**Kick-off: six-axis industrial robot arm for hire**

Our customer rents robots to trade fairs, film sets and short production runs. The first bookings are live painting shows. Every unit is trucked, craned, re-installed and driven by new people all year, so it must survive rough handling and operator errors. Plan for 1,500 robots a year.

What it has to do:
- Carry 50 kg at 2,050 mm from the base axis to the wrist centre. The load's centre of mass lies up to 100 mm ahead of the tool face and 100 mm off its axis. At 1 g of acceleration the tool face sees 1,000 N.
- Work the full circle round its foot, and bend the wrist ±110°.
- Reach 150°/s on the three main axes, 220°/s on the first two wrist axes and 300°/s on the last.
- Return to a taught point within ±0.1 mm.
- If the control fails at full speed with full load, each of the three main axes must still be caught at its end of travel.

What it must fit:
- Existing floor plates: four M20 anchors, 380 by 464 mm apart.
- Tools to ISO 9409-1-100-6-M8.
- The customer's 200 V three-phase control cabinets. Cables arrive level, from the rear.
- Brushes with a handle of 9.8 mm. Air at 5 bar must dry the bristles in every pose.
- Truck forks of 160 by 70 mm, at centres up to 1,050 mm, and a four-leg crane sling.

Limits: 700 kg and 1,250 mm wide, lifting gear included. It works indoors among dust and paint splashes; aim for IP54. Motor cables must not hang where scenery can catch them.

We are a mid-sized machine builder with machining, gear cutting, heat treatment, sheet metal, welding and painting. Foundries, forges, moulders, extruders, die cutters and the usual drive, bearing and cable suppliers are within reach.

# The design

## What 50 kg at 2,050 mm asks of each joint

The skeleton is 150 mm forward to the shoulder, 870 mm of lower arm, then 170 mm up and 1,016 mm along the forearm: 150 + 870 + √(170² + 1,016²) = 2,050 mm. The tool face lies 175 mm past the wrist centre, so the load acts √(275² + 100²) = 293 mm from there.

Link masses are estimates, so the J1 to J3 needs below are too. The 1 g column leaves out the motors' rotors; J4 to J6 count the load alone.

| Axis | Need at rest / at 1 g, N m | Motor × ratio × 0.85 | Rated / peak, N m |
|---|---|---|---|
| J1 | 0 / 2,400 | 12 × 139.4 | 1,420 / 3,124 |
| J2 | 2,800 / 4,900 | 22 × 161 | 3,010 / 6,622 |
| J3 | 1,000 / 2,000 | 12 × 147, capped by reducer | 1,176 / 2,587 |
| J4 | 144 / 290 | 4 × 87.2 | 290 / 638 |
| J5 | 144 / 290 | 4 × 107.1 | 360 / 792 |
| J6 | 49 / 98 | 6 × 33, capped by reducer | 167 / 367 |

Two-stage cycloidal reducers carry every joint on their own pair of angular-contact bearings; J5 has a ball bearing on the far side of the wrist as well. J4's is sized by tilt, not torque: about 0.8 kN m at rest and 1.6 at 1 g, where its bearings allow 1.76.

## Where motors, cables and stops go

| Choice | Taken | Alternative | Why it loses |
|---|---|---|---|
| Wrist motors | At the elbow, driving through nested shafts | At the wrist | 16.4 kg × 9.81 × 1.016 m adds 163 N m to J3, which then needs about 1,160 of its 1,176 at rest |
| J2 weight | Motor and reducer alone | Spring balancer | It would stand behind the arm, which swings back 90° |
| Cables at J2 | Duct round the joint | Hollow reducer | The 174 mm square motor would leave the axis and need a gear pair |
| J1 stop | Swinging dog | Fixed lug | A 46 mm post and a 38 mm lug at 200 mm radius cost 24° of the circle |
| J2 stop | Folding steel sleeve | Rubber block | A linear spring taking 1.8 kJ in 19 mm ends at 190 kN; the sleeve folds at about 150 |

## Catching a runaway arm

**J1.** The dog hangs in a notch of the turret and meets a sleeve of tempered steel on the base. At the drive's peak it sees 3,124 / 0.198 = 16 kN and stays elastic. In a crash the dog bends and is renewed. It takes an estimated 2.6 kJ. At 175°/s the loaded arm would bring as much, so the amplifier has to hold J1 to J3 to 150°/s, which cuts this to 2.6 × (150 / 175)² = 1.9 kJ.

**J2.** The stretched arm brings 460 kg m² × (2.62 rad/s)² / 2 = 1.6 kJ, plus 0.25 kJ from its weight. Each sleeve is 34 mm across with a 3.5 mm wall: 335 mm², yielding at 79 kN in S235. The drive's peak and the weight give 9.4 kN m / 0.245 m = 38 kN, so normal contact does no harm. Folding should absorb 150 kN × 19 mm = 2.8 kJ.

**J3.** Two urethane buffers on the elbow run in a channel of the arm and meet its lug. At 175°/s the loaded forearm's 550 J would put 160 MPa into the lug, and sand-cast A356-T6 yields at about 165. At 150°/s it brings 404 J, but the rotor, gears and drive add to that.

## Gear trains and hollow joints

J1 and J3 have hollow reducers, each with a pipe of 62 mm bore that keeps the harness out of the grease. Their motors stand beside the axis and drive 24 : 96 spur pairs. At J1, 0.12 mm of tooth play on a 120 mm radius, divided by 34.86, is 0.06 mm at full reach.

Inside the forearm a tube drives J5, and a second tube inside it drives J6. J6's reducer has a ratio of only 33, so its shafts turn at 1,950 rpm and its mitre gears run at 4.1 m/s. That suits straight teeth.

## Structure

- **Base:** at 1 g the arm tips it with about 6.4 kN m. With the arm roughly over a corner of the 380 by 464 mm pattern, the worst anchor takes 6.4 / 2 × √(1/0.38² + 1/0.464²) = 10.9 kN.
- **Arm on J2:** fifteen M12 at 108 mm radius and six M16 at 80 mm hold about 19 kN m by friction (at 0.15), against a drive peak of 6.6.
- **Forearm:** the section at the collar, 119 mm outside and 98 inside, sees 1.36 kN m / 89,300 mm³ = 15 MPa at 1 g.

## How 1,500 sets a year are made

The large links have closed rooms and many bosses. Cored sand castings give these with modest tooling, and need 1 to 2° of draft and machined seats. Flat covers need no tooling when cut by laser.

| Pieces | Material | Process |
|---|---|---|
| Base | cast iron | sand cast, milled |
| Turret, wrist hub, wrist yoke | ductile iron | sand cast, milled |
| Lower arm, elbow housing, forearm | aluminium A356, T6 | sand cast, milled |
| Two hoods, cable duct and its cover | aluminium A356 | sand cast, milled |
| Cover plates, connector panel, tie plates, lifting plates | mild steel S235 | laser |
| Fork pockets; their bars | S235 section; S355 | sawn; laser; welded together |
| Stop dog | S355 | laser, drilled |
| Crush sleeves | S235, normalised | turned |
| Stop sleeve | 42CrMo4 | turned |
| Cable pipes, bearing sleeve, cartridges, spacers, drive tubes, tool flange | steel C45 | turned; running seats ground |
| Bearing plate, brush holder | aluminium 6061-T6 | turned |
| Spur gears | 42CrMo4, tempered | turned, hobbed last |
| Mitre gears, their shafts, coupling, muffs | 16MnCr5 | turned, toothed, case-hardened, seats ground |
| Gaskets | foam; NBR at the wrist | die cut |

Spur gears are hobbed after tempering, so no quench distorts them. Mitre teeth stay as hardened; their bores and journals are ground true to them.

Bought: motors with brakes and encoders, reducers, bearings, seals, buffers, connectors, valve, nozzle, cable and fasteners.

## Harness and drying air

Power, signal, battery and air enter at the rear panel. The harness rises through the J1 pipe, passes J2 in the duct, climbs inside the arm and crosses the J3 pipe to the elbow. It is tied on both sides of each joint that it crosses, with the axis at mid-range. No motor cable crosses the wrist.

The air climbs in two 3 mm hoses, which bear more twist than one thick hose. Their 2.1 mm bores give 6.9 mm² against the nozzle's 0.8. The nozzle rides on the yoke, where the J6 axis and the bristles on it stand still.

## Building and servicing it

1. Bolt the J1 reducer to the base, then the turret to the reducer, all from above.
2. Fit the J2 reducer and motor, the J1 motor, the J2 stops, the lower arm and the duct.
3. Build the elbow aside and bolt it on. Add the J5 tube, J4 reducer, forearm and wrist.
4. Feed the J6 motor and its tube in from behind.
5. Lay the harness with the covers off, then close up and bolt on the lifting gear.

Plugged ports serve the grease chambers. Zero marks and dowels let an axis be re-zeroed after a crash.

## Verdict on the brief

- **Payload, load offset, 1 g:** at rest, met on calculated torque for all axes but J2. J2 is to be tested: it has only about 7% in hand at rest, and that rests on estimated link masses. At 1 g the torque isn't shown: the rotors and gears have to be counted first.
- **Reach:** met, 2,050 mm.
- **Full circle; wrist bend:** met, ±180° and ±125°.
- **Speeds:** met, 150, 250 and 355°/s. J5's motor then turns fastest: 250 / 6 × 107.1 = 4,460 of its 5,000 rpm, and about 110 more when J4 turns too. The amplifier's limit, which the crash stops need, leaves J1 to J3 just the 150°/s asked.
- **±0.1 mm:** to be tested. Play in J6's three gear pairs alone can reach 0.07 mm at 100 mm off the axis.
- **Crash stops:** missed at J1 and J2; J3's lug is to be worked out in full, then tested. The amplifier in each cabinet must be set to hold J1 to J3 to the 150°/s that the brief asks, as a limit in the control would fail with it. At J1 the arm's 1.9 kJ leaves the dog 0.7, which the rotor, the gears and a drive that still pushes with 16 kN may use up. The dog and its screw must be made stronger before release, and the dog's bending work and the screw's load have to be worked out with all of these counted. In J2's worst crash the lower arm has no reserve, and must be checked for cracks. The sums leave out the motors' rotors, and J2's stop also tilts the J1 reducer with about 150 kN × 0.25 m = 38 kN m, for which its bearings and bolts must still be calculated. A sleeve from each steel heat should be crushed. Before release J2's sleeve must be longer and fold at a lower force, so that the lower arm keeps a reserve. Its length, its wall and the room for the arm's longer swing have to be worked out, with J2's rotor and drive counted too.
- **Mass; width:** met, an estimated 605 kg and 1,136 mm.
- **Forks:** met for size, with openings of 188 by 88 mm at 936 mm centres. Balance on the forks in the folded pose is to be tested. The strength of the pocket bars, their screws and welds in a jolted lift, by forks or sling, is still to be calculated.
- **Crane:** four M16 eyes are there, but they sit 173 mm above the floor, below the centre of mass. The folded lifting pose is to be tested. In a wrong pose or on short legs the robot could roll over in the sling, so a plate on each fork pocket, between the eyes, shows the tested pose and the least leg length. Both are engraved once the test has given them, and no robot is hired out before.
- **Anchors, tool face, brush:** met for fit. In J2's worst crash one anchor may see 10.9 × 38 / 6.4 = 65 kN, which is to be tested on the floor plates.
- **Cabinet, rear cables:** met for voltage and level cable exits. The customer has yet to confirm that the cabinets give J2 its 28 A, and 62 at peak, can hold the crash stops' speed limit, and match the plugs and encoders.
- **Drying in every pose:** the nozzle's aim is met by geometry. The drying is to be tested, and so is the outside hose, which has to follow J4 through ±360°.
- **Motor cables:** met, all inside. The tool's air hoses and valve lead do run outside.
- **IP54:** missed at the base, where three 3 mm gaps under the foot open into the connectors' room; IP5X must keep out a 1 mm wire. The foot needs a seal to the floor plate. The other gaskets and seals are to be tested.
- **1,500 a year:** processes suit it; not costed.

One more weak spot: at ±125° the yoke clears the wrist hub by 2.3 mm, and casting tolerance and paint may take 1.7 of that. The gap must be measured on the first castings, and J5's range cut toward ±110° if they come too close.

The model does not yet have three of the changes needed before release: it still has the weaker J1 dog and screw and the shorter, stiffer J2 sleeves, and no seal under the foot.

design.py (build123d, millimetres) builds the pieces and their assembly, and ends with product, the parts list, where each made piece names the folder of its shop programs. Its other words: bodies: what moves as one, the first standing still; joins: how the copies of a body hold; joints: a tree, each at 0 in the pose drawn; loops: pins that close a linkage; couples: gears, screws, belts and cables; followers: pushed along until they touch; order: each copy with the way it comes from, and how far; show: about six seconds of the product at work; stands: false if it is held, hung or bolted down; mounted: what a wall, door or bench holds; pushed: stays until it is moved on; yearly: how many are made in a year; spec: the ratings, loads, sizes and flows of such a product; drives: what moves each axis; tools: tool points with their payload; harnesses: wires and cables with their ends, holds and runs, cut to length. Part 1 of 5:

FILE: design.py
"""Six-axis industrial robot, 50 kg and 2,050 mm, on its transport kit, with a paint brush."""

import math
from collections import defaultdict
from functools import cache
from typing import NamedTuple

from build123d import *


# ---------------------------------------------------------------- Skeleton
# Each link has its own frame: x forward, y to the robot's left, z up.
SHOULDER = (150, 565)
LOWER_ARM = 870
ELBOW_OFFSET = 170
FOREARM = 1016
WRIST = 175
POSE = {"J1": -2, "J2": -44, "J3": -39, "J4": 0, "J5": -12, "J6": 0}
# The controller keeps these ranges; J1, J2 and J3 have a stop up to 2 degrees past each end.
RANGE = {"J1": (-180, 180), "J2": (-90, 135), "J3": (-80, 235), "J4": (-360, 360), "J5": (-125, 125), "J6": (-360, 360)}
SPEED = {"J1": 150, "J2": 150, "J3": 150, "J4": 250, "J5": 250, "J6": 355}  # the amplifier itself holds J1 to J3 to theirs, for the crash stops

BASE = Rot(0, 0, 90)
TURRET = BASE * Rot(0, 0, POSE["J1"])
ARM = TURRET * Pos(SHOULDER[0], 0, SHOULDER[1]) * Rot(0, POSE["J2"], 0)
ELBOW = ARM * Pos(0, 0, LOWER_ARM) * Rot(0, -POSE["J3"], 0)
FORE = ELBOW * Pos(0, 0, ELBOW_OFFSET) * Rot(POSE["J4"], 0, 0)
HUB = FORE * Pos(FOREARM, 0, 0)
YOKE = HUB * Rot(0, -POSE["J5"], 0)
FLANGE = YOKE * Rot(POSE["J6"], 0, 0)

# ---------------------------------------------------------------- Shop standards
PITCH = {4: 0.7, 5: 0.8, 6: 1, 8: 1.25, 10: 1.5, 12: 1.75, 16: 2, 20: 2.5}
CLEARANCE = {4: 4.5, 5: 5.5, 6: 6.6, 8: 9, 10: 11, 12: 13.5, 16: 17.5}
SCREW_HEAD = {4: (7, 3), 5: (8.5, 4), 6: (10, 5), 8: (13, 6), 10: (16, 8), 12: (18, 10), 16: (24, 14)}  # ISO 4762: head, socket
KEY = {12: (4, 1.5), 22: (6, 2.5), 32: (10, 3)}  # DIN 6885 by shaft: width, height above the shaft
KEY[38] = (5, 2)  # a light key, which the J5 tube's wall bears; it backs up the wheel's shrink fit
DRILL_POINT = 140
LEAD_IN = 0.5
PILOT_PLAY, SPIGOT_PLAY = 0.04, 0.03  # of a made pilot, and of the ground spigot of a motor or reducer
BEARING_FIT, KEY_FIT = 0.01, 0.04  # interference of an m5 journal and of a P9 keyseat
O_RING_CORD, O_RING_GROOVE = 2, (2.8, 1.55)  # squeezed by 22%, in a groove filled to 72%
FOAM_T, FOAM_GAP = 1.5, 1  # the covers' gaskets, free and squeezed
MARK_W, MARK_DEPTH = 1.5, 1
GREASE_WAY, DRAIN_RING = 6.8, 10
DRAFT, WALL_DRAFT = 2, 1  # of bosses and pockets, and of long walls
LEAN = math.tan(math.radians(WALL_DRAFT))
CUT = Mode.SUBTRACT
ORIGIN = (0, 0)


# ---------------------------------------------------------------- Features
def point(axis, u, v, level):
    """The point u, v across the axis, at a level along it."""
    return Vector({"X": (level, u, v), "Y": (u, level, v), "Z": (u, v, level)}[axis])


def facing(face, level=0, at=ORIGIN):
    """The place whose z looks along a face's name ("-Y"), or along the normal of a slanted plane."""
    if isinstance(face, Plane):
        return face.location * Pos(*at, level)
    axis = face[1]
    return Plane(point(axis, *at, level), point(axis, 1, 0, 0), point(axis, 0, 0, int(face[0] + "1"))).location


def polar(radius, angle, at=ORIGIN):
    return at[0] + radius * math.cos(math.radians(angle)), at[1] + radius * math.sin(math.radians(angle))


def bolt_circle(count, radius, first=0, at=ORIGIN):
    return tuple(polar(radius, first + k * 360 / count, at) for k in range(count))


def grid(us, vs):
    return tuple((u, v) for u in us for v in vs)


def rect(u0, u1, v0, v1, radius=0):
    return [(u0, v0, radius), (u1, v0, radius), (u1, v1, radius), (u0, v1, radius)]


def both_sides(corners):
    """Completes an outline that is symmetric about v = 0."""
    return [*corners, *((u, -v, *radius) for u, v, *radius in reversed(corners))]


def inset(corners, by):
    """An anticlockwise outline, moved inward."""
    moved = []
    for before, here, after in zip([corners[-1], *corners], corners, [*corners[1:], corners[0]]):
        a = (Vector(here[:2]) - Vector(before[:2])).normalized()
        b = (Vector(after[:2]) - Vector(here[:2])).normalized()
        shift = Vector(-a.Y - b.Y, a.X + b.X) * (by / (1 + a.dot(b)))
        radius = [max(r - math.copysign(1, a.cross(b).Z) * by, 3) for r in here[2:] if r]
        moved.append((here[0] + shift.X, here[1] + shift.Y, *radius))
    return moved


def sketch(axis, level, corners):
    """A face through corners (u, v) or (u, v, radius)."""
    spots = [point(axis, *corner[:2], level) for corner in corners]
    bends = []
    for before, here, after, corner in zip([spots[-1], *spots], spots, [*spots[1:], spots[0]], corners):
        radius = corner[2] if len(corner) > 2 else 0
        a, b = (before - here).normalized(), (after - here).normalized()
        half = math.radians(a.get_angle(b)) / 2
        if radius:
            leg, sag = radius / math.tan(half), radius / math.sin(half) - radius
            bends.append([here + a * leg, here + (a + b).normalized() * sag, here + b * leg])
        else:
            bends.append([here])
    edges = []
    for bend, following in zip(bends, [*bends[1:], bends[0]]):
        if len(bend) == 3:
            edges.append(Edge.make_three_point_arc(*bend))
        if (following[0] - bend[-1]).length > 1e-6:
            edges.append(Edge.make_line(bend[-1], following[0]))
    return Face(Wire(edges))


def round_end(solid, axis, level, radius):
    along = point(axis, 0, 0, 1)
    return solid.fillet(radius, [e for e in solid.edges() if abs(e.center().dot(along) - level) < 1e-4]) if radius else solid


def prism(axis, corners, start, end, draft=0, edge=0):
    """An extruded outline, which may narrow by a draft angle and be rounded at its end."""
    first = sketch(axis, start, corners)
    if draft:
        last = sketch(axis, end, inset(corners, abs(end - start) * math.tan(math.radians(draft))))
        return round_end(Solid.make_loft([first.outer_wire(), last.outer_wire()], ruled=True), axis, end, edge)
    return round_end(Solid.extrude(first, point(axis, 0, 0, end - start)), axis, end, edge)


def rod(axis, d, start, end, at=ORIGIN, edge=0):
    plane = Plane(facing("+" + axis, min(start, end), at))
    return round_end(Solid.make_cylinder(d / 2, abs(end - start), plane), axis, end, edge)


def spun(profile, axis="Z", at=ORIGIN):
    """A revolved profile of (diameter, level) or (diameter, level, radius)."""
    section = sketch("Y", 0, [(d / 2, *rest) for d, *rest in profile])
    return Solid.revolve(section, 360, Axis.Z).moved(facing("+" + axis, 0, at))


def tube(bore, d, start, end):
    return spun([(bore, start), (d, start), (d, end), (bore, end)])


def boss(axis, d, root, tip, at=ORIGIN, edge=0, draft=DRAFT):
    """A cast boss or pocket that narrows to d at its tip."""
    wide = d + 2 * abs(tip - root) * math.tan(math.radians(draft))
    return spun([(0, root), (wide, root), (d, tip, edge), (0, tip)], axis, at)


def pad(axis, corners, root, tip, edge=0, draft=DRAFT):
    """A cast pad or pocket that narrows to the outline at its tip."""
    return prism(axis, inset(corners, -abs(tip - root) * math.tan(math.radians(draft))), root, tip, draft, edge)


def parted(axis, corners, parting, low, high, edge=0, draft=WALL_DRAFT):
    """A body that has the outline at the mould's parting, and narrows toward both ends."""
    return prism(axis, corners, parting, high, draft, edge).fuse(prism(axis, corners, parting, low, draft, edge)).solid()


def leaning(axis, *facets):
    """Facets through points of the parting that lies across the axis, each with draft to both sides."""
    return [(origin, Vector(normal).normalized() + point(axis, 0, 0, side * LEAN)) for origin, normal in facets for side in (1, -1)]


def trimmed(solid, facets, wall=0, edge=0):
    """What lies behind all facets (point, outward normal), or a wall's thickness further in, with rounded edges."""
    for origin, normal in facets:
        solid = solid.split(Plane(origin, z_dir=normal).offset(-wall), Keep.BOTTOM)
    return solid.fillet(edge, solid.edges()) if edge else solid


def faceted(facets, wall=0, edge=0):
    return trimmed(prism("Z", rect(-900, 900, -900, 900), -900, 900), facets, wall, edge)


def halved(facets, wall=0, edge=0):
    """A faceted body with draft from a parting at y = 0: each half has the facets that look its way."""
    left, right = (trimmed(faceted([facet for facet in facets if side * Vector(facet[1]).Y >= 0], wall, edge), [((0, 0, 0), (0, -side, 0))]) for side in (1, -1))
    return left.fuse(right).solid()


def lofted(axis, rows, parting, wall=0):
    """A smooth body through rows (level, u0, u1, v0, v1, corner radius) with draft from a parting at v, or the room inside it."""
    wires = []
    for level, u0, u1, v0, v1, radius in rows:
        low, high = (parting - v0) * LEAN, (v1 - parting) * LEAN
        section = [(u0 + low, v0, radius), (u1 - low, v0, radius), (u1, parting), (u1 - high, v1, radius), (u0 + high, v1, radius), (u0, parting)]
        wires.append(sketch(axis, level, inset(section, wall)).outer_wire())
    return Solid.make_loft(wires)


class Holes(NamedTuple):
    """Like holes that enter a face at a level."""

    face: object
    level: float
    spots: tuple
    d: float
    depth: float
    kind: str = "drilled"  # or tapped, reamed, flat (a counterbore or spot face), bored (a seat with a lead-in), gland (for an O-ring), groove (for a snap ring)
    blind: bool = False
    fine: float = 0  # the pitch of a fine thread

    @property
    def pitch(self):
        return self.fine or PITCH.get(self.d, 0)

    @property
    def drill(self):
        return {"tapped": round(self.d - self.pitch + 0.01, 1), "reamed": round(self.d) - (0.2 if self.d < 13 else 0.5)}.get(self.kind, self.d)

    @property
    def drill_depth(self):
        return self.depth + self.blind * (3 * self.pitch if self.kind == "tapped" else 2 * (self.kind == "reamed"))

    def places(self, lift=0):
        return [facing(self.face, self.level, at) * Pos(0, 0, lift) for at in self.spots]

    def cutters(self):
        mouth = [(self.d + 2 * LEAD_IN, 0), (self.d, -LEAD_IN)] if self.kind == "bored" else [(self.d, 0)]
        floor = [(0, -self.depth)]
        if self.blind:
            tip = self.drill / 2 / math.tan(math.radians(DRILL_POINT / 2))
            floor = [(self.drill, -self.depth), (self.drill, -self.drill_depth), (0, -self.drill_depth - tip)]
        cutter = spun(dict.fromkeys([(0, 0), *mouth, (self.d, -self.depth), *floor]))
        if self.kind == "gland":
            cutter = tube(self.d, self.d + 2 * O_RING_GROOVE[0], -self.depth, 0)
        return [cutter.moved(place) for place in self.places()]


class Mark(NamedTuple):
    """An axis's zero mark: a notch across the rim of a face, from one spot to the other."""

    face: str
    level: float
    spots: tuple
    kind: str = "mark"

    def cutters(self):
        (u0, u1), (v0, v1), half = *(sorted(ends) for ends in zip(*self.spots)), MARK_W / 2
        floor = self.level - int(self.face[0] + "1") * MARK_DEPTH
        return [prism(self.face[1], rect(u0 - half, u1 + half, v0 - half, v1 + half, half), self.level, floor)]


class Slot(NamedTuple):
    """A slot with a round end at each of two spots."""

    face: str
    level: float
    spots: tuple
    width: float
    depth: float
    blind: bool
    kind: str = "slot"

    def mouth(self):
        start, end = (facing(self.face, self.level, at).position for at in self.spots)
        half, reach = self.width / 2, ((end - start).length + self.width) / 2
        place = Plane((start + end) / 2, end - start, Plane(facing(self.face)).z_dir).location
        return sketch("Z", 0, rect(-reach, reach, -half, half, half)).moved(place)

    def cutters(self):
        return [Solid.extrude(self.mouth(), Plane(facing(self.face)).z_dir * -self.depth)]


def tapped(face, level, spots, d, depth, blind=True):
    return Holes(face, level, tuple(spots), d, depth, "tapped", blind)


def cleared(face, level, spots, screw, depth):
    return Holes(face, level, tuple(spots), CLEARANCE[screw], depth)


def spot_faced(holes, d, height):
    """Flat seats for the screw heads at the mouths of holes."""
    return holes._replace(level=holes.level + int(holes.face[0] + "1") * height, d=d, depth=height, kind="flat", blind=False)


def bored(face, level, d, depth, at=ORIGIN):
    """An H7 seat."""
    return Holes(face, level, (at,), round(d, 3), depth, "bored")


def gland(face, level, ring, at=ORIGIN):
    """The groove for an O-ring of that bore."""
    return Holes(face, level, (at,), ring - 0.4, O_RING_GROOVE[1], "gland")


def grease_port(face, level, at, depth):
    """The M8 thread of a plug, which also takes the grease gun's nipple, and the drilled way behind it."""
    thread = tapped(face, level, [at], 8, 10)
    return thread, Holes(face, level, (at,), GREASE_WAY, depth, blind=True)


def cutters(*holes):
    return [cutter for group in holes for cutter in group.cutters()]


# ---------------------------------------------------------------- Motors and reducers
class Motor(NamedTuple):
    """Brushless servo motor with brake and absolute encoder; its flange is z = 0, its shaft points up."""

    name: str
    torque: float
    flange: float
    flange_t: float
    body: float
    cap: float
    length: float
    spigot: float
    bolt_r: float
    bolt: int
    shaft: int
    collar: float
    shoulder: float
    shaft_end: float
    end_screw: int
    grams: int
    rpm: int = 5000

    def spots(self, at=ORIGIN):
        return bolt_circle(4, self.bolt_r, 45, at)


LARGE_MOTOR = Motor("Shoulder motor", 22, 174, 18, 185, 90, 225, 114, 100, 12, 32, 38, 8, 58, 10, 23000)
MEDIUM_MOTOR = Motor("Main motor", 12, 130, 13, 162, 84, 198, 110, 72.5, 8, 22, 28, 8, 50.5, 10, 13000)
SMALL_MOTOR = Motor("Wrist motor", 4, 90, 10, 135, 60, 165, 80, 50, 6, 12, 22, 17, 46.5, 5, 5000)
LONG_MOTOR = SMALL_MOTOR._replace(name="Flange motor", torque=6, body=168, length=198, grams=6400, rpm=3000)
SPIGOT_DEPTH = 5


class Reducer(NamedTuple):
    """Two-stage cycloidal reducer; z runs from the back of its case flange toward its output face."""

    name: str
    rated: int
    ratio: float
    flange: float
    flange_t: float
    body: float
    body_end: float
    pilot: float
    pilot_length: float
    core: float
    output: float
    length: float
    bore: float
    case_bolt: int
    case_spots: tuple
    output_spots: tuple  # (thread, spots) for each size of bolt
    dowel: tuple
    grams: int
    case_dowel: tuple
    mark: float  # the angle of its zero mark
    drain: tuple = ()  # where spent grease leaves through the output face


def clusters(radius, angles):
    return tuple(polar(radius, middle + angle) for middle in (30, 150, 270) for angle in angles)


J1_MOTOR_ANGLE = -93
J1_CASE_ANGLES = (27, 42, 57, 72, 102, 117, 237, 296, 311, 326, 147)  # on the turret, wherever a driver comes down past its walls
J1_REDUCER = Reducer("J1", 1960, 34.86, 345, 77, 345, 77, 280, 6, 240, 240, 86, 73, 12, tuple(polar(158, -angle) for angle in J1_CASE_ANGLES),
                     ((12, bolt_circle(12, 95, 15)),), (-95, 0), 50000, (-158, 0), 90, (103, 0))
J2_REDUCER = Reducer("J2", 4410, 161, 370, 25, 300, 34, 310, 45, 240, 250, 57, 47, 12, bolt_circle(16, 170, 11.25),
                     ((12, tuple((u, -v) for u, v in clusters(108, (-26, -13, 0, 13, 26)))),
                      (16, tuple((u, -v) for u, v in clusters(80, (-11, 11))))), polar(108, 35), 58000, (170, 0), 0, polar(114, 20))
J3_REDUCER = Reducer("J3", 1176, 36.75, 256, 30, 212, 47, 204, 6, 160, 170, 58, 73, 8, bolt_circle(16, 117, 180)[1:],
                     ((10, bolt_circle(12, 64, 15)),), (-64, 0), 17000, polar(117, 79), 270, (64, 0))
# J4's size is set by its bearings: they allow 1,764 N m of tilt, and carry 790 at rest and 1,580 at 1 g.
J4_REDUCER = Reducer("J4", 490, 32.54, 222, 15, 182, 60, 176, 6, 140, 172, 72, 39, 8,
                     tuple(polar(102, angle) for angle in range(0, 360, 30) if angle not in (60, 120)),
                     ((8, bolt_circle(12, 80, 15)),), (80, 0), 14600, polar(102, 15), 90)
J5_REDUCER = Reducer("J5", 412, 41, 166, 18, 136, 37, 136, 18, 106, 106, 42, 28, 6, bolt_circle(12, 76, 15),
                     ((8, bolt_circle(6, 43, 30)),), (43, 0), 6300, (77.5, 0), 270)
# J6's low ratio keeps the gears ahead of it slow: 1,950 rpm, which is 4.1 m/s on the mitres and 8.8 on the spur pair.
J6_REDUCER = Reducer("J6", 167, 33, 145, 20, 118, 43, 100, 4, 88, 88, 48, 20, 6, bolt_circle(8, 66, 22.5),
                     ((6, bolt_circle(6, 38.5, 0)),), (0, 38), 4400, polar(63, 45), 90)
RECESS = 5  # depth of the pilots that take a reducer's output
DOWEL, DOWEL_LENGTH, DOWEL_SEAT = 8, 16, 7.98
DOWEL_ROOM = DOWEL_LENGTH / 2 + 1  # depth of the slot that a dowel enters
SLOT_W, SLOT_FLOAT = DOWEL + 0.02, 0.5  # a dowel's slot: its width (F7), and how far the dowel may stand in or out
OUTPUT_RING, BASE_RING = 98, 220  # the O-rings under the open output faces of J3, J4 and J5, and round J1's through bolts


def seen_from(place, spots, axis):
    """A unit's hole pattern as the casting that takes the unit sees it."""
    places = [(place * Pos(*at)).position for at in spots]
    return tuple((p.dot(point(axis, 1, 0, 0)), p.dot(point(axis, 0, 1, 0))) for p in places)


def radial_slot(face, level, place, spot, depth=DOWEL_ROOM, blind=True):
    """A dowel's slot points at the joint's axis, so the pilot alone centres the two pieces, and the dowel only clocks them."""
    ends = [Vector(spot) + Vector(spot).normalized() * side * SLOT_FLOAT for side in (-1, 1)]
    return Slot(face, level, seen_from(place, ends, face[1]), SLOT_W, depth, blind)


def dowel_slot(face, level, place, reducer):
    return radial_slot(face, level, place, reducer.dowel)


def case_dowel_slot(face, level, place, reducer):
    return radial_slot(face, level, place, reducer.case_dowel)


def zero_mark(face, level, place, reducer, *radii):
    """It lines up with the mark on the reducer's case when the axis is at zero."""
    return Mark(face, level, seen_from(place, [polar(radius, reducer.mark) for radius in radii], face[1]))


# The gear case of the two hollow joints J1 and J3, measured from the reducer into the casting
PINION_FLOOR, WHEEL_START, WHEEL_END, CHAMBER, BEARING_END, SEAL_END, CASE_WALL, MOTOR_SEAT = 7, 26, 46, 50, 60, 69, 72, 75
CENTRE_BEARING = (80, 100, 10)
PIPE_SEAL, TUBE_SEAL, MOTOR_SEAL = (70, 88, 8), (36, 52, 7), (22, 28, 4)  # shaft, seat, width
SLEEVE_SEAL, SHAFT_SEAL, YOKE_SEAL = (25, 42, 7), (12, 19, 3), (45, 60, 7)
PIPE_BORE, PIPE_D, PIPE_LENGTH, PIPE_FLANGE, PIPE_FLANGE_T = 62, 70, 189, 98, 5
PIPE_SPOTS = bolt_circle(4, 44, 45)
J1_MODULE, J3_MODULE, PINION_TEETH, WHEEL_TEETH = 2.5, 2, 24, 96
POST, TIE_AT = 18, (21, 27)  # the posts that carry the harness's tie plates, and the place of the tie on a plate
PLATE, PANEL_T, TIE_T = 3, 5, 5

# ---------------------------------------------------------------- Base and transport kit
J1_FACE = 283
J1_PLACE = facing("-Z", J1_FACE)
BASE_PLAN = rect(-325, 222, -267.5, 267.5, 22)
BASE_SHOULDERS = both_sides([(-295, -188, 25), (-138, -188, 12), (-118, -252, 30), (25, -252, 30), (50, -196, 12), (150, -184, 40), (206, -140, 40)])
BASE_SIDE, BASE_DECK, BASE_WALL, BASE_FOOT = 150, 185, 14, 30
BASE_SEAT = J1_FACE - J1_REDUCER.length
BASE_UNDERSIDE, BASE_CEILING, BASE_BOSS = 168, 161, 278
BASE_RIBS, BASE_RIB_T, BASE_RIB_FOOT = 8, 14, 108
BASE_ROOM = both_sides([(-310, -176, 15), (-126, -176, 10), (-126, -250, 20), (132, -250, 20), (132, -176, 10), (207, -176, 20)])
PANEL_FACE = -328
PANEL_BOX = [(-203, 22, 10), (203, 22, 10), (203, 148, 15), (174, 207, 15), (-174, 207, 15), (-203, 148, 15)]
PANEL_SCREWS = tapped("-X", PANEL_FACE, [*grid((-192, 192), (34, 140)), *grid((-165, 0, 165), (196,)), (0, 34)], 6, 10)
ANCHORS = Holes("+Z", BASE_FOOT, grid((-190, 190), (-232, 232)), 24, BASE_FOOT)  # for M20 anchor bolts
FOOT_RELIEFS, RELIEF_DEPTH = [rect(200, 230, -150, 150), rect(-100, 100, 243, 273), rect(-100, 100, -273, -243)], 3
OPTION_HOLES = tapped("+Z", BASE_DECK, grid((-205, -120, 90, 135), (-128, 128)), 8, BASE_DECK - BASE_CEILING, blind=False)  # for J1 limit switches
BAR_SEAT, BAR_T, BAR_W = 153, 20, 90
POCKET_W, POCKET_H, POCKET_WALL, POCKET_R, POCKET_LENGTH = 200, 100, 6, 12, 480
POCKET_AT = (-95, 468)
LIFTING_PLATE = rect(-70, 70, -40, 40, 5)  # engraved with the lifting pose and the least length of the sling's legs
LIFTING_SCREWS = tapped("+Z", POCKET_H / 2, grid((-62, 62), (-32, 32)), 4, POCKET_WALL, blind=False)  # the screws end short of the forks' room
BAR_STEP = (POCKET_LENGTH - BAR_W) / 2 - 5
BAR_PLAN = [(-25, 216, 5), (25, 216, 5), (45, 250, 5), (45, 515, 5), (-45, 515, 5), (-45, 250, 5)]
BAR_HOLES = cleared("+Z", BAR_T, grid((-17, 17), (236,)), 12, BAR_T)
EYEBOLT_HOLE = tapped("+Z", BAR_T, [(22, 283)], 16, BAR_T, blind=False)
BAR_X = (POCKET_AT[0] - BAR_STEP, POCKET_AT[0] + BAR_STEP)
BAR_SCREWS = tapped("+Z", BAR_SEAT, [(x + u, side * v) for side in (1, -1) for x in BAR_X for u, v in BAR_HOLES.spots], 12, 23)
STOP_AT, STOP_D, STOP_DEPTH, STOP_TOP = (-198, 0), 46, 45, 231
STOP_SEAT = bored("+Z", 200, STOP_D, STOP_DEPTH, STOP_AT)  # it takes the blow, and the screw only keeps the sleeve in
STOP_SCREW = tapped("+Z", STOP_SEAT.level - STOP_DEPTH, [STOP_AT], 12, 23)
STOP_PAD = rect(STOP_AT[0] - 70, STOP_AT[0] + 33, -62, 62, 30)
BASE_BOLTS = tapped("+Z", BASE_SEAT, seen_from(J1_PLACE, J1_REDUCER.output_spots[0][1], "Z"), 12, 21)
J1_PIPE_SCREWS = tapped("-Z", BASE_UNDERSIDE, PIPE_SPOTS, 5, 12)
J1_GLAND, J1_PIPE_GLAND = gland("+Z", BASE_SEAT, BASE_RING), gland("-Z", BASE_UNDERSIDE, PIPE_D)
EARTH_BAR_AT, EARTH_BAR, EARTH_WAYS, EARTH_PITCH = (-40, 58), (108, 12, 9), 10, 7.5
EARTH_BAR_SPOTS = grid((-47, 47), (0,))
BASE_EARTH = tapped("-X", -300, [(EARTH_BAR_AT[0] + u, EARTH_BAR_AT[1]) for u, _ in EARTH_BAR_SPOTS], 6, 13)
J1_DRAIN = Holes("+Z", BASE_SEAT, (J1_REDUCER.drain,), GREASE_WAY, 9, blind=True)
J1_OUTLET, J1_OUTLET_WAY = grease_port("+X", 184, (0, 190), 81)
J1_OUTLET_SEAT = spot_faced(J1_OUTLET, 12, 3)
J1_MARK_PAD = (0, -184)
BASE_POST = tapped("-Z", 38, [(-135, 27)], 6, 12)
BASE_HOLES = [bored("+Z", BASE_SEAT + RECESS, J1_REDUCER.output, RECESS), bored("+Z", BASE_SEAT, PIPE_D, BASE_SEAT - BASE_UNDERSIDE),
              OPTION_HOLES, ANCHORS, spot_faced(ANCHORS, 44, 3), BAR_SCREWS, STOP_SEAT, STOP_SCREW, BASE_BOLTS, J1_PIPE_SCREWS, PANEL_SCREWS, BASE_POST,
              J1_GLAND, J1_PIPE_GLAND, spot_faced(BASE_EARTH, 26, 2), BASE_EARTH, dowel_slot("+Z", BASE_SEAT, J1_PLACE, J1_REDUCER),
              J1_DRAIN, J1_OUTLET_SEAT, J1_OUTLET, J1_OUTLET_WAY, zero_mark("+Z", BASE_SEAT + RECESS, J1_PLACE, J1_REDUCER, 170, 198)]


@cache
def base_casting():
    with BuildPart() as base:
        add(prism("Z", BASE_PLAN, 0, BASE_SIDE, DRAFT, edge=5))
        add(prism("Z", BASE_SHOULDERS, BASE_SIDE, BASE_DECK, draft=30))
        add(prism("X", PANEL_BOX, PANEL_FACE, -200) & pad("Z", rect(-360, -235, -203, 203, 8), 0, PANEL_BOX[3][1], draft=WALL_DRAFT))
        add(spun([(0, BASE_SIDE), (BASE_BOSS + 30, BASE_SIDE), (BASE_BOSS + 30, BASE_DECK), (BASE_BOSS + 2, BASE_DECK, 12), (BASE_BOSS, BASE_SEAT + RECESS),
                  (0, BASE_SEAT + RECESS)]))
        add(pad("Z", STOP_PAD, BASE_SIDE, STOP_SEAT.level))
        add(boss("Z", 24, BASE_SIDE, BASE_SEAT + RECESS, J1_MARK_PAD))
        add(pad("Z", rect(130, J1_OUTLET.level + 2, -10, 10, 4), BASE_SIDE, 200, edge=3))
        for side in (1, -1):
            add([pad("Z", rect(x - 30, x + 30, *sorted((side * 216, side * 256)), 19), BASE_SIDE - 5, BAR_SEAT) for x in BAR_X])
            niche = sorted((side * 194, side * 330))
            add([pad("Z", rect(*ends, *niche, 25), BASE_DECK + 30, BASE_FOOT + 2, 4, WALL_DRAFT) for ends in ((-233, -144), (148, 280))], mode=CUT)
        add(prism("Z", BASE_ROOM, 0, 118, DRAFT, edge=8), mode=CUT)
        add(prism("Z", inset(BASE_SHOULDERS, BASE_WALL + 4), 100, BASE_CEILING, draft=8), mode=CUT)
        add([prism("Z", rect(-308, -252, *ends, 14), 0, 118, DRAFT) for ends in ((150, 250), (-250, -150))], mode=CUT)
        # A ring under the reducer's bolts, ribs from it to the walls, and the boss under the stop
        rib = pad("Z", rect(90, 300, -BASE_RIB_T / 2, BASE_RIB_T / 2), BASE_CEILING, BASE_RIB_FOOT, 4)
        within = prism("Z", inset(BASE_SHOULDERS, 9), 0, BASE_DECK) + prism("Z", BASE_ROOM, 0, BASE_SIDE - BASE_WALL)
        add([rib.rotate(Axis.Z, (k + 0.5) * 360 / BASE_RIBS) & within for k in range(BASE_RIBS)])
        add(spun([(0, BASE_RIB_FOOT - 4), (196, BASE_RIB_FOOT - 4, 4), (204, BASE_CEILING, 12), (232, BASE_CEILING), (232, BASE_DECK), (0, BASE_DECK)]))
        add(boss("Z", 152, 0, BASE_UNDERSIDE), mode=CUT)
        add(spun([(0, 119), (40, 119, 6), (90, 147, 6), (94, BASE_CEILING), (0, BASE_CEILING)], at=STOP_AT))
        add(prism("X", inset(PANEL_BOX, 22), PANEL_FACE, -235 - BASE_WALL, WALL_DRAFT), mode=CUT)
        add(boss("Z", POST, BASE_CEILING, BASE_POST.level, *BASE_POST.spots))
        for y, z in BASE_EARTH.spots:
            add(prism("X", rect(y - 9, y + 9, 24, z + 9, 8), BASE_EARTH.level - 2, BASE_EARTH.level + 21))
            add(prism("X", rect(y - 9, y + 9, 24, 43, 8), PANEL_FACE + 12, BASE_EARTH.level))
    return base.part


def machined(casting, holes):
    with BuildPart() as piece:
        add(casting)
        add(cutters(*holes), mode=CUT)
    return piece.part


def make_base():
    with BuildPart() as base:
        add(machined(base_casting(), BASE_HOLES))
        add([prism("Z", relief, 0, RELIEF_DEPTH) for relief in FOOT_RELIEFS], mode=CUT)
    return base.part


def plate(corners, screws, windows=(), thickness=PLATE):
    """A piece cut from sheet, with holes for its screws."""
    with BuildPart() as cover:
        with BuildSketch():
            add(sketch("Z", 0, corners))
            with Locations(*screws.spots):
                Circle(CLEARANCE[screws.d] / 2, mode=CUT)
            for window in windows:
                add(sketch("Z", 0, window), mode=CUT)
        extrude(amount=thickness)
    return cover.part


POWER_AT, SIGNAL_AT = (-108, 116), (-158, 105)
POWER_WINDOW, SIGNAL_WINDOW = (18, 55.5), (18, 32)  # half sizes of the cut-outs for bulkhead housings of sizes 24 B and 10 B
POWER_SPOTS, SIGNAL_SPOTS = grid((-16, 16), (-65, 65)), grid((-16, 16), (-41.5, 41.5))
BATTERY_AT, BATTERY_WINDOW, BATTERY_SPOTS = (50, 105), (38, 38), grid((-45, 45), (-30, 30))
AIR_INLET = (155, 150)
PLUG_D, PANEL_PORT = 18, (-50, 168)  # a spare port for the user's cable
PANEL_UNITS = [(POWER_AT, POWER_WINDOW, POWER_SPOTS), (SIGNAL_AT, SIGNAL_WINDOW, SIGNAL_SPOTS), (BATTERY_AT, BATTERY_WINDOW, BATTERY_SPOTS)]
PANEL_THREADS = tapped("+Z", PANEL_T, [(-at[0] + u, at[1] + v) for at, _, spots in PANEL_UNITS for u, v in spots], 4, PANEL_T, blind=False)
PANEL_WINDOWS = [rect(-y - w, -y + w, z - h, z + h, 3) for (y, z), (w, h), _ in PANEL_UNITS]
PANEL_HOLES = [PANEL_THREADS, *(Holes("+Z", PANEL_T, ((-y, z),), d, PANEL_T) for (y, z), d in ((AIR_INLET, 12.5), (PANEL_PORT, PLUG_D)))]
PANEL_SEAT = Plane((PANEL_FACE, 0, 0), (0, -1, 0), (-1, 0, 0)).location
PANEL_OUTSIDE = PANEL_FACE - FOAM_GAP - PANEL_T


def make_connector_panel():
    blank = plate(inset(PANEL_BOX, 2), PANEL_SCREWS, PANEL_WINDOWS, PANEL_T)
    return machined(blank, PANEL_HOLES)


def make_fork_pocket():
    with BuildPart() as pocket:
        with BuildSketch(Plane.YZ):
            RectangleRounded(POCKET_W, POCKET_H, POCKET_R)
            RectangleRounded(POCKET_W - 2 * POCKET_WALL, POCKET_H - 2 * POCKET_WALL, POCKET_R - POCKET_WALL, mode=CUT)
        extrude(amount=POCKET_LENGTH / 2, both=True)
    return machined(pocket.part, [LIFTING_SCREWS])


def make_pocket_bar():
    return machined(prism("Z", BAR_PLAN, 0, BAR_T), [BAR_HOLES, EYEBOLT_HOLE])


def make_lifting_plate():
    return plate(LIFTING_PLATE, LIFTING_SCREWS, thickness=PANEL_T)


# ---------------------------------------------------------------- Turret, its hood and the cable duct
J2_FACE, J2_FLOOR, J2_MOTOR_FACE = 23, -25, -56
J2_PLACE = facing("+Y", J2_FACE, SHOULDER)
J1_MOTOR_AT = polar(J1_MODULE * (PINION_TEETH + WHEEL_TEETH) / 2, J1_MOTOR_ANGLE)
TURRET_WALL, TURRET_FLOOR = 12, J1_FACE + CASE_WALL
# The turret's mould parts at y = 0, through the J1 axis.
TURRET_NECK = [(0, J1_FACE), (348, J1_FACE), (348, 286), (430, 286, 2), (430, 301, 3), (374, 303, 8), (352, TURRET_FLOOR, 10), (0, TURRET_FLOOR)]
SHOULDER_RING = [(0, -45), (344, -45, 10), (392, -10, 14), (393, 0), (392, 19, 4), (374, 19), (373, J2_FACE), (0, J2_FACE)]
TURRET_RIM = Plane((0, -47, 690), (1, 0, 0), (0, -1, 1))
TURRET_SIDES = [((0, 18, 0), (0, 1, 0)), ((0, -312, 0), (0, -1, 0)), ((-165, -262, 0), (-1, -1, 0)), ((275, -250, 0), (1, -1, 0)), ((0, -312, 385), (0, -3, -2)),
                ((-55, 0, 700.5), (-82, -18, 100)), ((-55, 0, 700.5), (-82, 18, 100)),
                *leaning("Y", ((-169.5, 0, 0), (-1, 0, 0)), ((279.5, 0, 0), (1, 0, 0)), ((-169.5, 0, 397), (-2, 0, -1)), ((279.5, 0, 430), (1, 0, -1)),
                         ((0, 0, 693), (0, 0, 1)))]
TURRET_BOTTOM = leaning("Y", ((0, 0, 339), (0, 0, -1)))
TURRET_MOUTH = [(-55, 0, 14), (-167, -155, 14), (-165, -304, 14), (-115, -375, 14), (213, -375, 14), (275, -287, 14), (278.5, 0, 14)]
TURRET_DOME = [((0, 0, 677), (0, 0, 1)), ((0, -297, 0), (0, -1, 0)), ((-149, -47, 690), (-40, -1, 1)), ((259, -47, 690), (40, -1, 1)),
               ((-149, -256, 0), (-1, -1, 0)), ((259, -242, 0), (1, -1, 0)), ((30, 0, 677), (-46, 0, 100)), ((-47, -58, 679), (-20, 10, 12))]
HOOD_WALL, HOOD_FLANGE = 5, 5
TURRET_HOOD_SCREWS = tapped(TURRET_RIM, 0, [*grid((40, 150, 262), (-9,)), (-58, -19), (-104, -83), *grid((-156,), (-160, -298)),
                                            *grid((-108, 50, 206), (-366,)), *grid((266,), (-150, -282))], 6, 10)
DECK_PLAN = [(-165, 0, 8), (14, 0, 8), (9, 270, 8), (-127, 270, 8), (-130, 125, 60), (-163, 70, 30)]
DECK_BOTTOM, DECK_TOP, DECK_END = 344, 428, 255
DECK_PLATE = rect(-122, 4, 80, 250, 10)
DECK_SCREWS = tapped("+Z", DECK_TOP, grid((-113, -5), (90, 165, 240)), 6, 10)
DUCT_SCREWS = tapped("+Y", DECK_END, grid((-106, -14), (374, 402)), 6, 12)
DUCT_PORT = rect(-94, -26, 362, 414, 15)
# Each J2 buffer stands on a crush sleeve, which stays elastic under the drive's peak and the arm's weight.
# In a crash the sleeve's wall folds outward and should stop the loaded arm from full speed, but its force leaves the lower arm no reserve; sleeve and buffer are then renewed.
BUFFER_SIZE, BUFFER_SOLE, BUFFER_SPOTS = (60, 42, 22), 14, grid((-21, 21), (0,))
CRUSH_D, CRUSH_WALL, CRUSH_LENGTH, CRUSH_FLOOR, CRUSH_FLANGE_T = 34, 3.5, 28, 2, 7
CRUSH_PILOT, CRUSH_PILOT_LENGTH, CRUSH_PLAY, CRUSH_SPOTS = 25, 3, 0.2, grid((-6.5, 6.5), (0,))
REAR_STOP = Holes("+Z", 578, ((-104, 52),), CRUSH_PILOT, CRUSH_PILOT_LENGTH + 0.5, "flat")
FRONT_STOP = REAR_STOP._replace(face="+X", level=158, spots=((124, 320),))
J2_STOPS = (REAR_STOP, FRONT_STOP)
CRUSH_SCREWS = [tapped(stop.face, stop.level, seen_from(*stop.places(), CRUSH_SPOTS, stop.face[1]), 6, 14) for stop in J2_STOPS]
REAR_STOP_SEAT = rect(-134, 0, 27, 100, 16)
BUFFER_BRACKET = rect(80, FRONT_STOP.level + 9, 293, 347, 5)
STOP_RELIEF = 88  # left of this the flange is cut back for the forward buffer's stroke
COLUMN = [(-160, 415, 8), (-72, 415, 8), (-72, REAR_STOP.level + 4, 8), (-144, REAR_STOP.level + 4, 4), (-144, 594, 6), (-160, 594, 8)]
COLUMN_SIDE = 68
COLUMN_CEILING = 546
COLUMN_PLATE = rect(-156, -76, 442, 576, 6)
COLUMN_WINDOW = [(u, min(v, COLUMN_CEILING - 2), radius) for u, v, radius in inset(COLUMN_PLATE, 18)]
COLUMN_SCREWS = tapped("+Y", 70, grid((-147, -85), (454, 566)), 5, 10)
J1_CASE_SPOTS = seen_from(J1_PLACE, J1_REDUCER.case_spots, "Z")
J1_CASE_BOLTS = [cleared("+Z", seat, spots, 12, seat - J1_FACE) for seat, spots in
                 ((TURRET_FLOOR - 2, J1_CASE_SPOTS[:6]), (DECK_TOP - 15, J1_CASE_SPOTS[-1:]), (J1_FACE + MOTOR_SEAT, J1_CASE_SPOTS[6:-1]))]
J1_CASE_SEATS = [spot_faced(bolts, 20, height) for bolts, height in zip(J1_CASE_BOLTS, (10, 15))]
# J1's dog hangs in a notch of the turret's flange. The base's stop sleeve swings it against one side of the notch, so J1 has over a full turn.
# It stays elastic under the drive's peak of 16 kN. In a crash it bends at the notch, takes 2.6 kJ before its tip can pass the sleeve, and is then renewed.
DOG_T, DOG_W, DOG_LENGTH, DOG_SWING = 25, 48, 114, 30
# The shoulder of its screw (ISO 7379) stands in a bored seat, which leaves room for the plate's tolerance and paint
DOG_PIN, DOG_SHOULDER, DOG_THREAD, DOG_PLAY = 25, 40, 27, 2
DOG_SEAT = bored("+X", 187, DOG_PIN, DOG_SHOULDER - DOG_T - DOG_PLAY, (0, 318))
DOG_SCREW = tapped("+X", DOG_SEAT.level - DOG_SEAT.depth, DOG_SEAT.spots, 20, DOG_THREAD + 4)
DOG_PLAN = [(v, u, r) for u, v, r in both_sides([(-DOG_LENGTH, 14, 3), (-62, DOG_W / 2, 40), (DOG_W / 2, DOG_W / 2, DOG_W / 2)])]
DOG_HOLE = Holes("+Z", DOG_T, (ORIGIN,), DOG_PIN + 0.5, DOG_T)
J2_CASE_SCREWS = tapped("+Y", J2_FACE, seen_from(J2_PLACE, J2_REDUCER.case_spots, "Y"), 12, 22)
J1_MOTOR_SCREWS = tapped("+Z", J1_FACE + MOTOR_SEAT, MEDIUM_MOTOR.spots(J1_MOTOR_AT), 8, 14)
J2_MOTOR_SCREWS = tapped("-Y", J2_MOTOR_FACE, LARGE_MOTOR.spots(SHOULDER), 12, 20)
# Optional blocks in these holes would meet the stop sleeve on the base and narrow J1; none is fitted.
STOP_RING = tapped("-Z", 286, [polar(202, a) for a in (60, 75, 90, 105, 135, 150, 165, 180)], 8, 16.5, blind=False)
LEDGE_ANGLE = 166
J1_INLET = tapped("+Z", TURRET_FLOOR, [polar(178, LEDGE_ANGLE)], 10, CASE_WALL - CHAMBER, blind=False)
J2_INLET_AXIS = Plane(Pos(SHOULDER[0], -11, SHOULDER[1]) * Rot(0, -22.5, 0))
J2_INLET, J2_INLET_WAY = grease_port(J2_INLET_AXIS, 206, ORIGIN, 50)
TURRET_EARTH = tapped("+Z", 368, [(-80, -232)], 6, 12)
DECK_POST, MOTOR_POST = tapped("+Z", 370, [(-43, 125)], 6, 11), tapped("+Z", 372, [(-122, -150)], 6, 11)


def hollow_joint(face, level, reducer, motor_at):
    """The seats of reducer, centre bearing, pipe seal and motor, each with its shoulder, in the gear case of J1 or J3."""
    inward = -int(face[0] + "1")
    back = {"+": "-", "-": "+"}[face[0]] + face[1]
    return [bored(face, level, reducer.pilot, 12), bored(face, level + inward * CHAMBER, CENTRE_BEARING[1], BEARING_END - CHAMBER),
            bored(face, level + inward * BEARING_END, PIPE_SEAL[1], SEAL_END - BEARING_END),
            bored(face, level + inward * SEAL_END, PIPE_D + 6, CASE_WALL - SEAL_END),
            bored(back, level + inward * MOTOR_SEAT, MEDIUM_MOTOR.spigot, SPIGOT_DEPTH, motor_at)]


J2_MOTOR_SEAT = bored("+Y", J2_FLOOR, LARGE_MOTOR.spigot, J2_FLOOR - J2_MOTOR_FACE, SHOULDER)  # in line with the reducer's seat within 0.02
TURRET_HOLES = [*hollow_joint("-Z", J1_FACE, J1_REDUCER, J1_MOTOR_AT), bored("+Y", J2_FACE, J2_REDUCER.pilot, 20, SHOULDER),
                J2_MOTOR_SEAT, *J1_CASE_BOLTS, *J1_CASE_SEATS, J2_CASE_SCREWS,
                case_dowel_slot("-Z", J1_FACE, J1_PLACE, J1_REDUCER), case_dowel_slot("+Y", J2_FACE, J2_PLACE, J2_REDUCER),
                J1_MOTOR_SCREWS, J2_MOTOR_SCREWS, STOP_RING, DECK_SCREWS, DUCT_SCREWS, TURRET_HOOD_SCREWS, DECK_POST, MOTOR_POST,
                J1_INLET, J2_INLET, J2_INLET_WAY, COLUMN_SCREWS, spot_faced(DOG_SEAT, 44, 2), DOG_SEAT, DOG_SCREW,
                spot_faced(TURRET_EARTH, 20, 2), TURRET_EARTH, spot_faced(FRONT_STOP, 44, 3), *J2_STOPS, *CRUSH_SCREWS]


def motor_pad(motor, at=ORIGIN, land=0):
    half = motor.flange / 2 + land
    return rect(at[0] - half, at[0] + half, at[1] - half, at[1] + half, max(round(half / 3), 22) + land)

@cache
def turret_casting():
    rim = (TURRET_RIM.origin, TURRET_RIM.z_dir)
    with BuildPart() as turret:
        # Motor housing, open toward its slanted rim
        add(trimmed(halved([*TURRET_SIDES, *TURRET_BOTTOM], edge=10), [rim]))
        add(trimmed(pad("Y", rect(-162, -148, 295, 392), -60, -170), [((0, -136, 295), (0, -10, -3))], edge=4))
        add(trimmed(halved([*TURRET_SIDES, ((0, 0, TURRET_FLOOR - TURRET_WALL), (0, 0, -1))], TURRET_WALL, edge=5), [rim], wall=16), mode=CUT)
        add(prism("Z", inset(TURRET_MOUTH, 22), 1, -17).moved(TURRET_RIM.location), mode=CUT)
        add(spun(TURRET_NECK))
        add(trimmed(spun([(0, TURRET_FLOOR), (330, TURRET_FLOOR), (0, TURRET_FLOOR + 6)]), [((0, 12, 0), (0, -1, 0))]))
        add(rod("Z", 244, 295, TURRET_FLOOR, (-72, 0), edge=4))
        add(spun([(0, J1_FACE + 4), (104, J1_FACE + 4), (150, 345), (0, 345)], at=J1_MOTOR_AT))
        add(spun(SHOULDER_RING, "Y", SHOULDER))
        add(prism("Z", [(-14, -15, 12), (14, -15, 12), (15, 11), (14, 24, 8), (-14, 24, 8), (-15, 11)], 175, J2_INLET.level, edge=4).moved(J2_INLET_AXIS.location))
        add(prism("Z", [(-174, 50), (-130, 50), (-130, 108, 18), (-171, 108, 22)], 298, 311, edge=4))
        # The bracket of J2's forward buffer, and the dog's notch between two gussets of the flange
        add(prism("Y", BUFFER_BRACKET, STOP_RELIEF, FRONT_STOP.spots[0][0] + 28, WALL_DRAFT, edge=3))
        add(prism("Y", rect(FRONT_STOP.level + 1.5, 260, 270, 370), 160, STOP_RELIEF, WALL_DRAFT, edge=4), mode=CUT)
        add(spun([(340, 295), (426, 295), (426, 301), (340, 334)]) & prism("Z", rect(0, 220, -86, 86), 290, 340))
        (_, pivot), = DOG_SEAT.spots
        notch = [(side * (drop * math.tan(math.radians(DOG_SWING)) + DOG_W / 2 / math.cos(math.radians(DOG_SWING))), pivot - drop) for side, drop in ((-1, 2), (-1, 40), (1, 40), (1, 2))]
        add([prism("X", notch, DOG_SEAT.level - 2, 220), boss("X", DOG_W + 11, 240, DOG_SEAT.level - 2, *DOG_SEAT.spots)], mode=CUT)
        add(boss("X", 42, 170, DOG_SEAT.level + 2, *DOG_SEAT.spots))
        add(pad("Z", motor_pad(MEDIUM_MOTOR, J1_MOTOR_AT), 346, J1_FACE + MOTOR_SEAT))
        add(pad("Y", rect(J1_MOTOR_AT[0] - 65, J1_MOTOR_AT[0] + 65, 335, 350, 5), -100, J1_MOTOR_AT[1] - 65, 4, WALL_DRAFT))
        add([rod("Z", 28, TURRET_FLOOR - 2, J1_CASE_BOLTS[-1].level, at) for at in J1_CASE_BOLTS[-1].spots])
        add(pad("Y", motor_pad(LARGE_MOTOR, SHOULDER), -40, J2_MOTOR_FACE))
        # Cable deck, and the column that carries the J2 buffer
        deck = trimmed(prism("Z", DECK_PLAN, 300, 500), [((0, 0, DECK_BOTTOM), (0, LEAN, -1)), ((0, 0, DECK_TOP - 1), (0, LEAN, 1))], edge=5)
        add(trimmed(deck, [((0, DECK_END, 0), (0, 1, 0))]))
        add(prism("Z", DECK_PLATE, 400, DECK_TOP))
        add(trimmed(rod("Z", 104, DECK_BOTTOM, 404, edge=20), [((0, 10, 0), (0, -1, 0))]))
        add(pad("Y", COLUMN, 8, COLUMN_SIDE, 3, WALL_DRAFT) - prism("Z", REAR_STOP_SEAT, REAR_STOP.level, REAR_STOP.level + 9))
        add(prism("Y", [*COLUMN_PLATE[:2], *((u, REAR_STOP.level) for u, *_ in COLUMN_PLATE[2:])], 60, COLUMN_SCREWS.level))
        add(pad("Y", rect(-148, -84, 440, COLUMN_CEILING, 10), 0, 52, 6, WALL_DRAFT), mode=CUT)
        add(prism("Y", COLUMN_WINDOW, COLUMN_SCREWS.level, 40, DRAFT), mode=CUT)
        add(prism("Y", rect(-109, -9, TURRET_FLOOR + 1.5, 417, 10), -20, 236, WALL_DRAFT), mode=CUT)
        add(pad("Y", rect(-148, -90, 372, 412, 8), -20, 72, 6, WALL_DRAFT), mode=CUT)
        add(prism("Y", DUCT_PORT, DECK_END, 220, DRAFT), mode=CUT)
        add(prism("Z", inset(DECK_PLATE, 18), DECK_TOP, 400, DRAFT), mode=CUT)
        add(prism("Y", rect(-72, 4, TURRET_FLOOR + 0.5, 419, 8), -20, 72, WALL_DRAFT), mode=CUT)
        add(boss("Z", 86, TURRET_FLOOR, 397, edge=14), mode=CUT)
        add([boss("Z", POST, TURRET_FLOOR - 3, post.level, *post.spots) for post in (DECK_POST, MOTOR_POST)])
        add(boss("Z", POST, TURRET_FLOOR - 3, TURRET_EARTH.level + 2, *TURRET_EARTH.spots))
        # Grease chambers of J1 and J2, and the boss for the dog's screw
        add(boss("Z", J1_REDUCER.pilot + 4, J1_FACE + 12, J1_FACE + CHAMBER, edge=5), mode=CUT)
        add(prism("Z", rect(125, 185, -10, 10, 8), J1_FACE + 30, J1_FACE + CHAMBER).rotate(Axis.Z, LEDGE_ANGLE), mode=CUT)
        add(boss("Z", 74, J1_FACE + MOTOR_SEAT, J1_FACE + PINION_FLOOR, J1_MOTOR_AT, 4, WALL_DRAFT), mode=CUT)
        add(boss("Y", J2_REDUCER.pilot + 4, J2_FACE - 20, J2_FLOOR, SHOULDER, edge=3), mode=CUT)
        add(pad("Z", rect(128, 170, -20, 20, 10), J1_FACE + CHAMBER + 3, J1_FACE + 17, edge=4))
    return turret.part


def make_turret():
    return machined(turret_casting(), TURRET_HOLES)


def dome(rim, facets, wall=0):
    """A hood's crown, or the room in it, standing on its rim."""
    below = (rim.origin - rim.z_dir * 60, -rim.z_dir)
    crown = faceted([*facets, below], wall, edge=14 - wall).moved(rim.location.inverse())
    return trimmed(crown, [((0, 0, 0), (0, 0, -1))])


def hood_casting(rim, mouth, facets):
    with BuildPart() as hood:
        add(prism("Z", inset(mouth, 1), 0, HOOD_FLANGE, DRAFT))
        add(dome(rim, facets))
        add(dome(rim, facets, HOOD_WALL), mode=CUT)
    return hood.part


def hood_holes(screws):
    return [cleared("+Z", HOOD_FLANGE, screws.spots, screws.d, HOOD_FLANGE)]


def make_turret_hood():
    return machined(hood_casting(TURRET_RIM, TURRET_MOUTH, TURRET_DOME), hood_holes(TURRET_HOOD_SCREWS))


DUCT_PLAN = [(-130, 345, 14), (0, 333, 20), (228, 535, 45), (208, 634, 45), (126, 642, 45), (-22, 472, 30), (-130, 434, 14)]
DUCT_SEAM, DUCT_OUTSIDE, DUCT_WALL, DUCT_SCREW_SEAT = 290, 321, 6, 298
DUCT_COVER_SCREWS = tapped("+Y", DUCT_SEAM, [(-120, 354), (-120, 427), (-2, 343), (110, 442), (190, 513), (203, 606), (106, 606), (20, 507)], 5, 10)
HUB_TUBE, HUB_END = 110, 261
DUCT_BOLTS = cleared("+Y", DECK_END + DUCT_WALL, DUCT_SCREWS.spots, 6, DUCT_WALL)
DUCT_POST, DUCT_SLOPE = tapped("+Y", 279, [(43, 440)], 6, 12), 40
DUCT_RELIEF_AT, DUCT_RELIEF_D, DUCT_RELIEF_FLOOR = (3, 496), 36, DECK_END + 7  # a screw of the arm plate swings in here as J2's rear stop gives
DUCT_BORE = bored("-Y", DECK_END, HUB_TUBE + 4, 12, SHOULDER)  # it cuts the nearest screw boss back, clear of the arm's tube and its bush
DUCT_HOLES = [DUCT_BORE, DUCT_BOLTS, DUCT_COVER_SCREWS, DUCT_POST]
DUCT_COVER_HOLES = [cleared("+Y", DUCT_SCREW_SEAT, DUCT_COVER_SCREWS.spots, 5, DUCT_SCREW_SEAT - DUCT_SEAM)]


def duct_room(back):
    floor, d = (back + DUCT_WALL, 14) if back < DUCT_SEAM else (back - DUCT_WALL, 32)
    with BuildPart() as room:
        add(prism("Y", inset(DUCT_PLAN, DUCT_WALL), DUCT_SEAM, floor, DRAFT, edge=4))
        add([boss("Y", d, back, DUCT_SEAM, at) for at in DUCT_COVER_SCREWS.spots], mode=CUT)
    return room.part


def duct_casting():
    with BuildPart() as duct:
        add(prism("Y", DUCT_PLAN, DUCT_SEAM, DECK_END, DRAFT))
        add(duct_room(DECK_END) - boss("Y", DUCT_RELIEF_D + 2 * DUCT_WALL, DECK_END, DUCT_RELIEF_FLOOR + DUCT_WALL, DUCT_RELIEF_AT, edge=5), mode=CUT)
        add(boss("Y", DUCT_RELIEF_D, DECK_END, DUCT_RELIEF_FLOOR, DUCT_RELIEF_AT, edge=3), mode=CUT)
        add(prism("Y", DUCT_PORT, DECK_END + DUCT_WALL + 4, DECK_END, DRAFT), mode=CUT)
        add(boss("Y", POST, DECK_END + 2, DUCT_POST.level, *DUCT_POST.spots))
    return duct.part


def duct_cover_casting():
    with BuildPart() as cover:
        add(prism("Y", DUCT_PLAN, DUCT_SEAM, DUCT_OUTSIDE, DRAFT, edge=9))
        add(duct_room(DUCT_OUTSIDE), mode=CUT)
        add([boss("Y", 22, DUCT_OUTSIDE + 1, DUCT_SCREW_SEAT, at) for at in DUCT_COVER_SCREWS.spots], mode=CUT)
    return cover.part


def make_cable_duct():
    return machined(duct_casting(), DUCT_HOLES)


def make_duct_cover():
    return machined(duct_cover_casting(), DUCT_COVER_HOLES)


TIE_PLATE = [(-9, -9, 4), (9, -9, 4), (9, 23, 2), (31, 23), (31, 19, 1), (37, 19, 1), (37, 35, 1), (31, 35, 1), (31, 31), (-9, 31, 4)]
TIE_SCREW = tapped("+Z", 0, [ORIGIN], 6, 0)


def make_tie_plate():
    return plate(TIE_PLATE, TIE_SCREW, thickness=TIE_T)


def make_stop_dog():
    return machined(prism("Z", DOG_PLAN, 0, DOG_T), [DOG_HOLE])


def make_column_plate():
    return plate(COLUMN_PLATE, COLUMN_SCREWS)


def make_deck_plate():
    return plate(DECK_PLATE, DECK_SCREWS)


# ---------------------------------------------------------------- Lower arm
ARM_SEAT = J2_FACE + J2_REDUCER.length
ARM_FACE, ARM_FLOOR, ARM_WALL, ARM_PARTING = 62, 110, 11, 178
ARM_ROWS = [(124, -86, 86, 92, 246, 18), (210, -82, 82, 97, 246, 18), (300, -78, 78, 106, 246, 18), (390, -75, 75, 117, 245, 18),
            (480, -74, 74, 125, 245, 18), (570, -75, 75, 129, 245, 18), (660, -80, 80, 133, 243, 18), (715, -88, 88, 138, 236, 18),
            (775, -100, 100, 152, 226, 18)]
# The skirt's rear flank clears the deck's screws as the stop gives.
ARM_SKIRT = [(-140, -140, 140), (140, -140, 140), (140, 62, 150), (72, 312), (-58, 312), (-140, 62, 120)]
ARM_SKIRT_SLOPES = [((0, 65, 90), (0, -5, 1)), ((0, 183, -20), (0, 5, -2))]
# The lug's back meets J2's rear buffer; the slant of its heel meets the forward one, while its tip passes the turret's flange.
ARM_LUG = [(72.5, 190, 8), (90, 190, 8), (114, 214, 8), (114, 296, 8), (72.5, 296, 8)]
ARM_HEEL = [(70, 194, 8), (97, 194, 8), (137, 234, 8), (137, 300, 8), (70, 300, 8)]
LUG_HAUNCH = [(10, 193), (89, 193), (132, 236), (132, 293), (10, 293)]
LUG_HAUNCH_SLOPES = [((73, 75, 0), (-2, -3, 0)), ((113, 54, 0), (3, -1, 0))]
LUG_BACKING = [((0, 132, 300), (-2, 5, 0)), ((0, 132, 300), (-2, 5, 2))]  # a wedge inside the arm's wall
GATE_FLAT = rect(150, ARM_PARTING + 5, 1, 41)  # where the gate is milled off the skirt
HEAD = (0, LOWER_ARM)
HEAD_PLAN = [(-93, 741, 13), (93, 741, 13), (105, 800, 100), (105, 975, 105), (-105, 975, 105), (-105, 800, 100)]
HEAD_WINDOW = [(-40, 768, 10), (40, 768, 10), (82, 840, 50), (82, 952, 82), (-82, 952, 82), (-82, 840, 50)]
HEAD_PLATE = [(-68, 756, 10), (68, 756, 10), (100, 812, 40), (100, 970, 100), (-100, 970, 100), (-100, 812, 40)]
J3_FACE = 88
J3_PLACE = facing("+Y", J3_FACE)
HEAD_SEAT = J3_FACE + J3_REDUCER.length
HEAD_FLOOR, HEAD_FACE, WINDOW_FACE = 164, 233, 249
ARM_PLATE = rect(-68, 68, 142, 288, 8)
ARM_WINDOW_R = 30  # the window under the plate has wide corners, as the wall round it carries the arm's torsion
ARM_WINDOW = [(u, v, ARM_WINDOW_R) for u, v, _ in inset(ARM_PLATE, 20)]
HEAD_SCREWS = tapped("+Y", HEAD_FACE, [(side * u, v) for u, v in ((28, 957), (82, 911), (90, 823), (60, 766)) for side in (1, -1)], 6, 10)
HEAD_PORT = Holes("+Z", PLATE, ((-58, 901),), PLUG_D, PLATE)  # the harness is greased through it
WINDOW_SCREWS = tapped("+Y", WINDOW_FACE, grid((-58, 58), (152, 278)), 6, 10)
ARM_BOLTS = [cleared("+Y", ARM_FLOOR, seen_from(J3_PLACE, spots, "Y"), d, ARM_FLOOR - ARM_SEAT) for d, spots in J2_REDUCER.output_spots]
HEAD_BOLTS = cleared("+Y", HEAD_FLOOR, seen_from(facing("+Y", 0, HEAD), J3_REDUCER.output_spots[0][1], "Y"), 10, HEAD_FLOOR - HEAD_SEAT)
J3_PIPE_SCREWS = tapped("+Y", HEAD_FLOOR, [(u, LOWER_ARM + v) for u, v in PIPE_SPOTS], 5, 9)
J3_GLAND, J3_PIPE_GLAND = gland("-Y", HEAD_SEAT, OUTPUT_RING, HEAD), gland("+Y", HEAD_FLOOR, PIPE_D, HEAD)
ARM_POST, ARM_EARTH = tapped("+Y", 172, [(-27, 200)], 6, 12), tapped("+Y", 172, [(-27, 250)], 6, 12)
HEAD_POST = tapped("+Y", 194, [(-27, 782)], 6, 12)
HUB_BUSH_SEAT = bored("+Y", HUB_END, 92, 16)
J2_DRAIN_AT, = seen_from(facing("+Y"), [J2_REDUCER.drain], "Y")
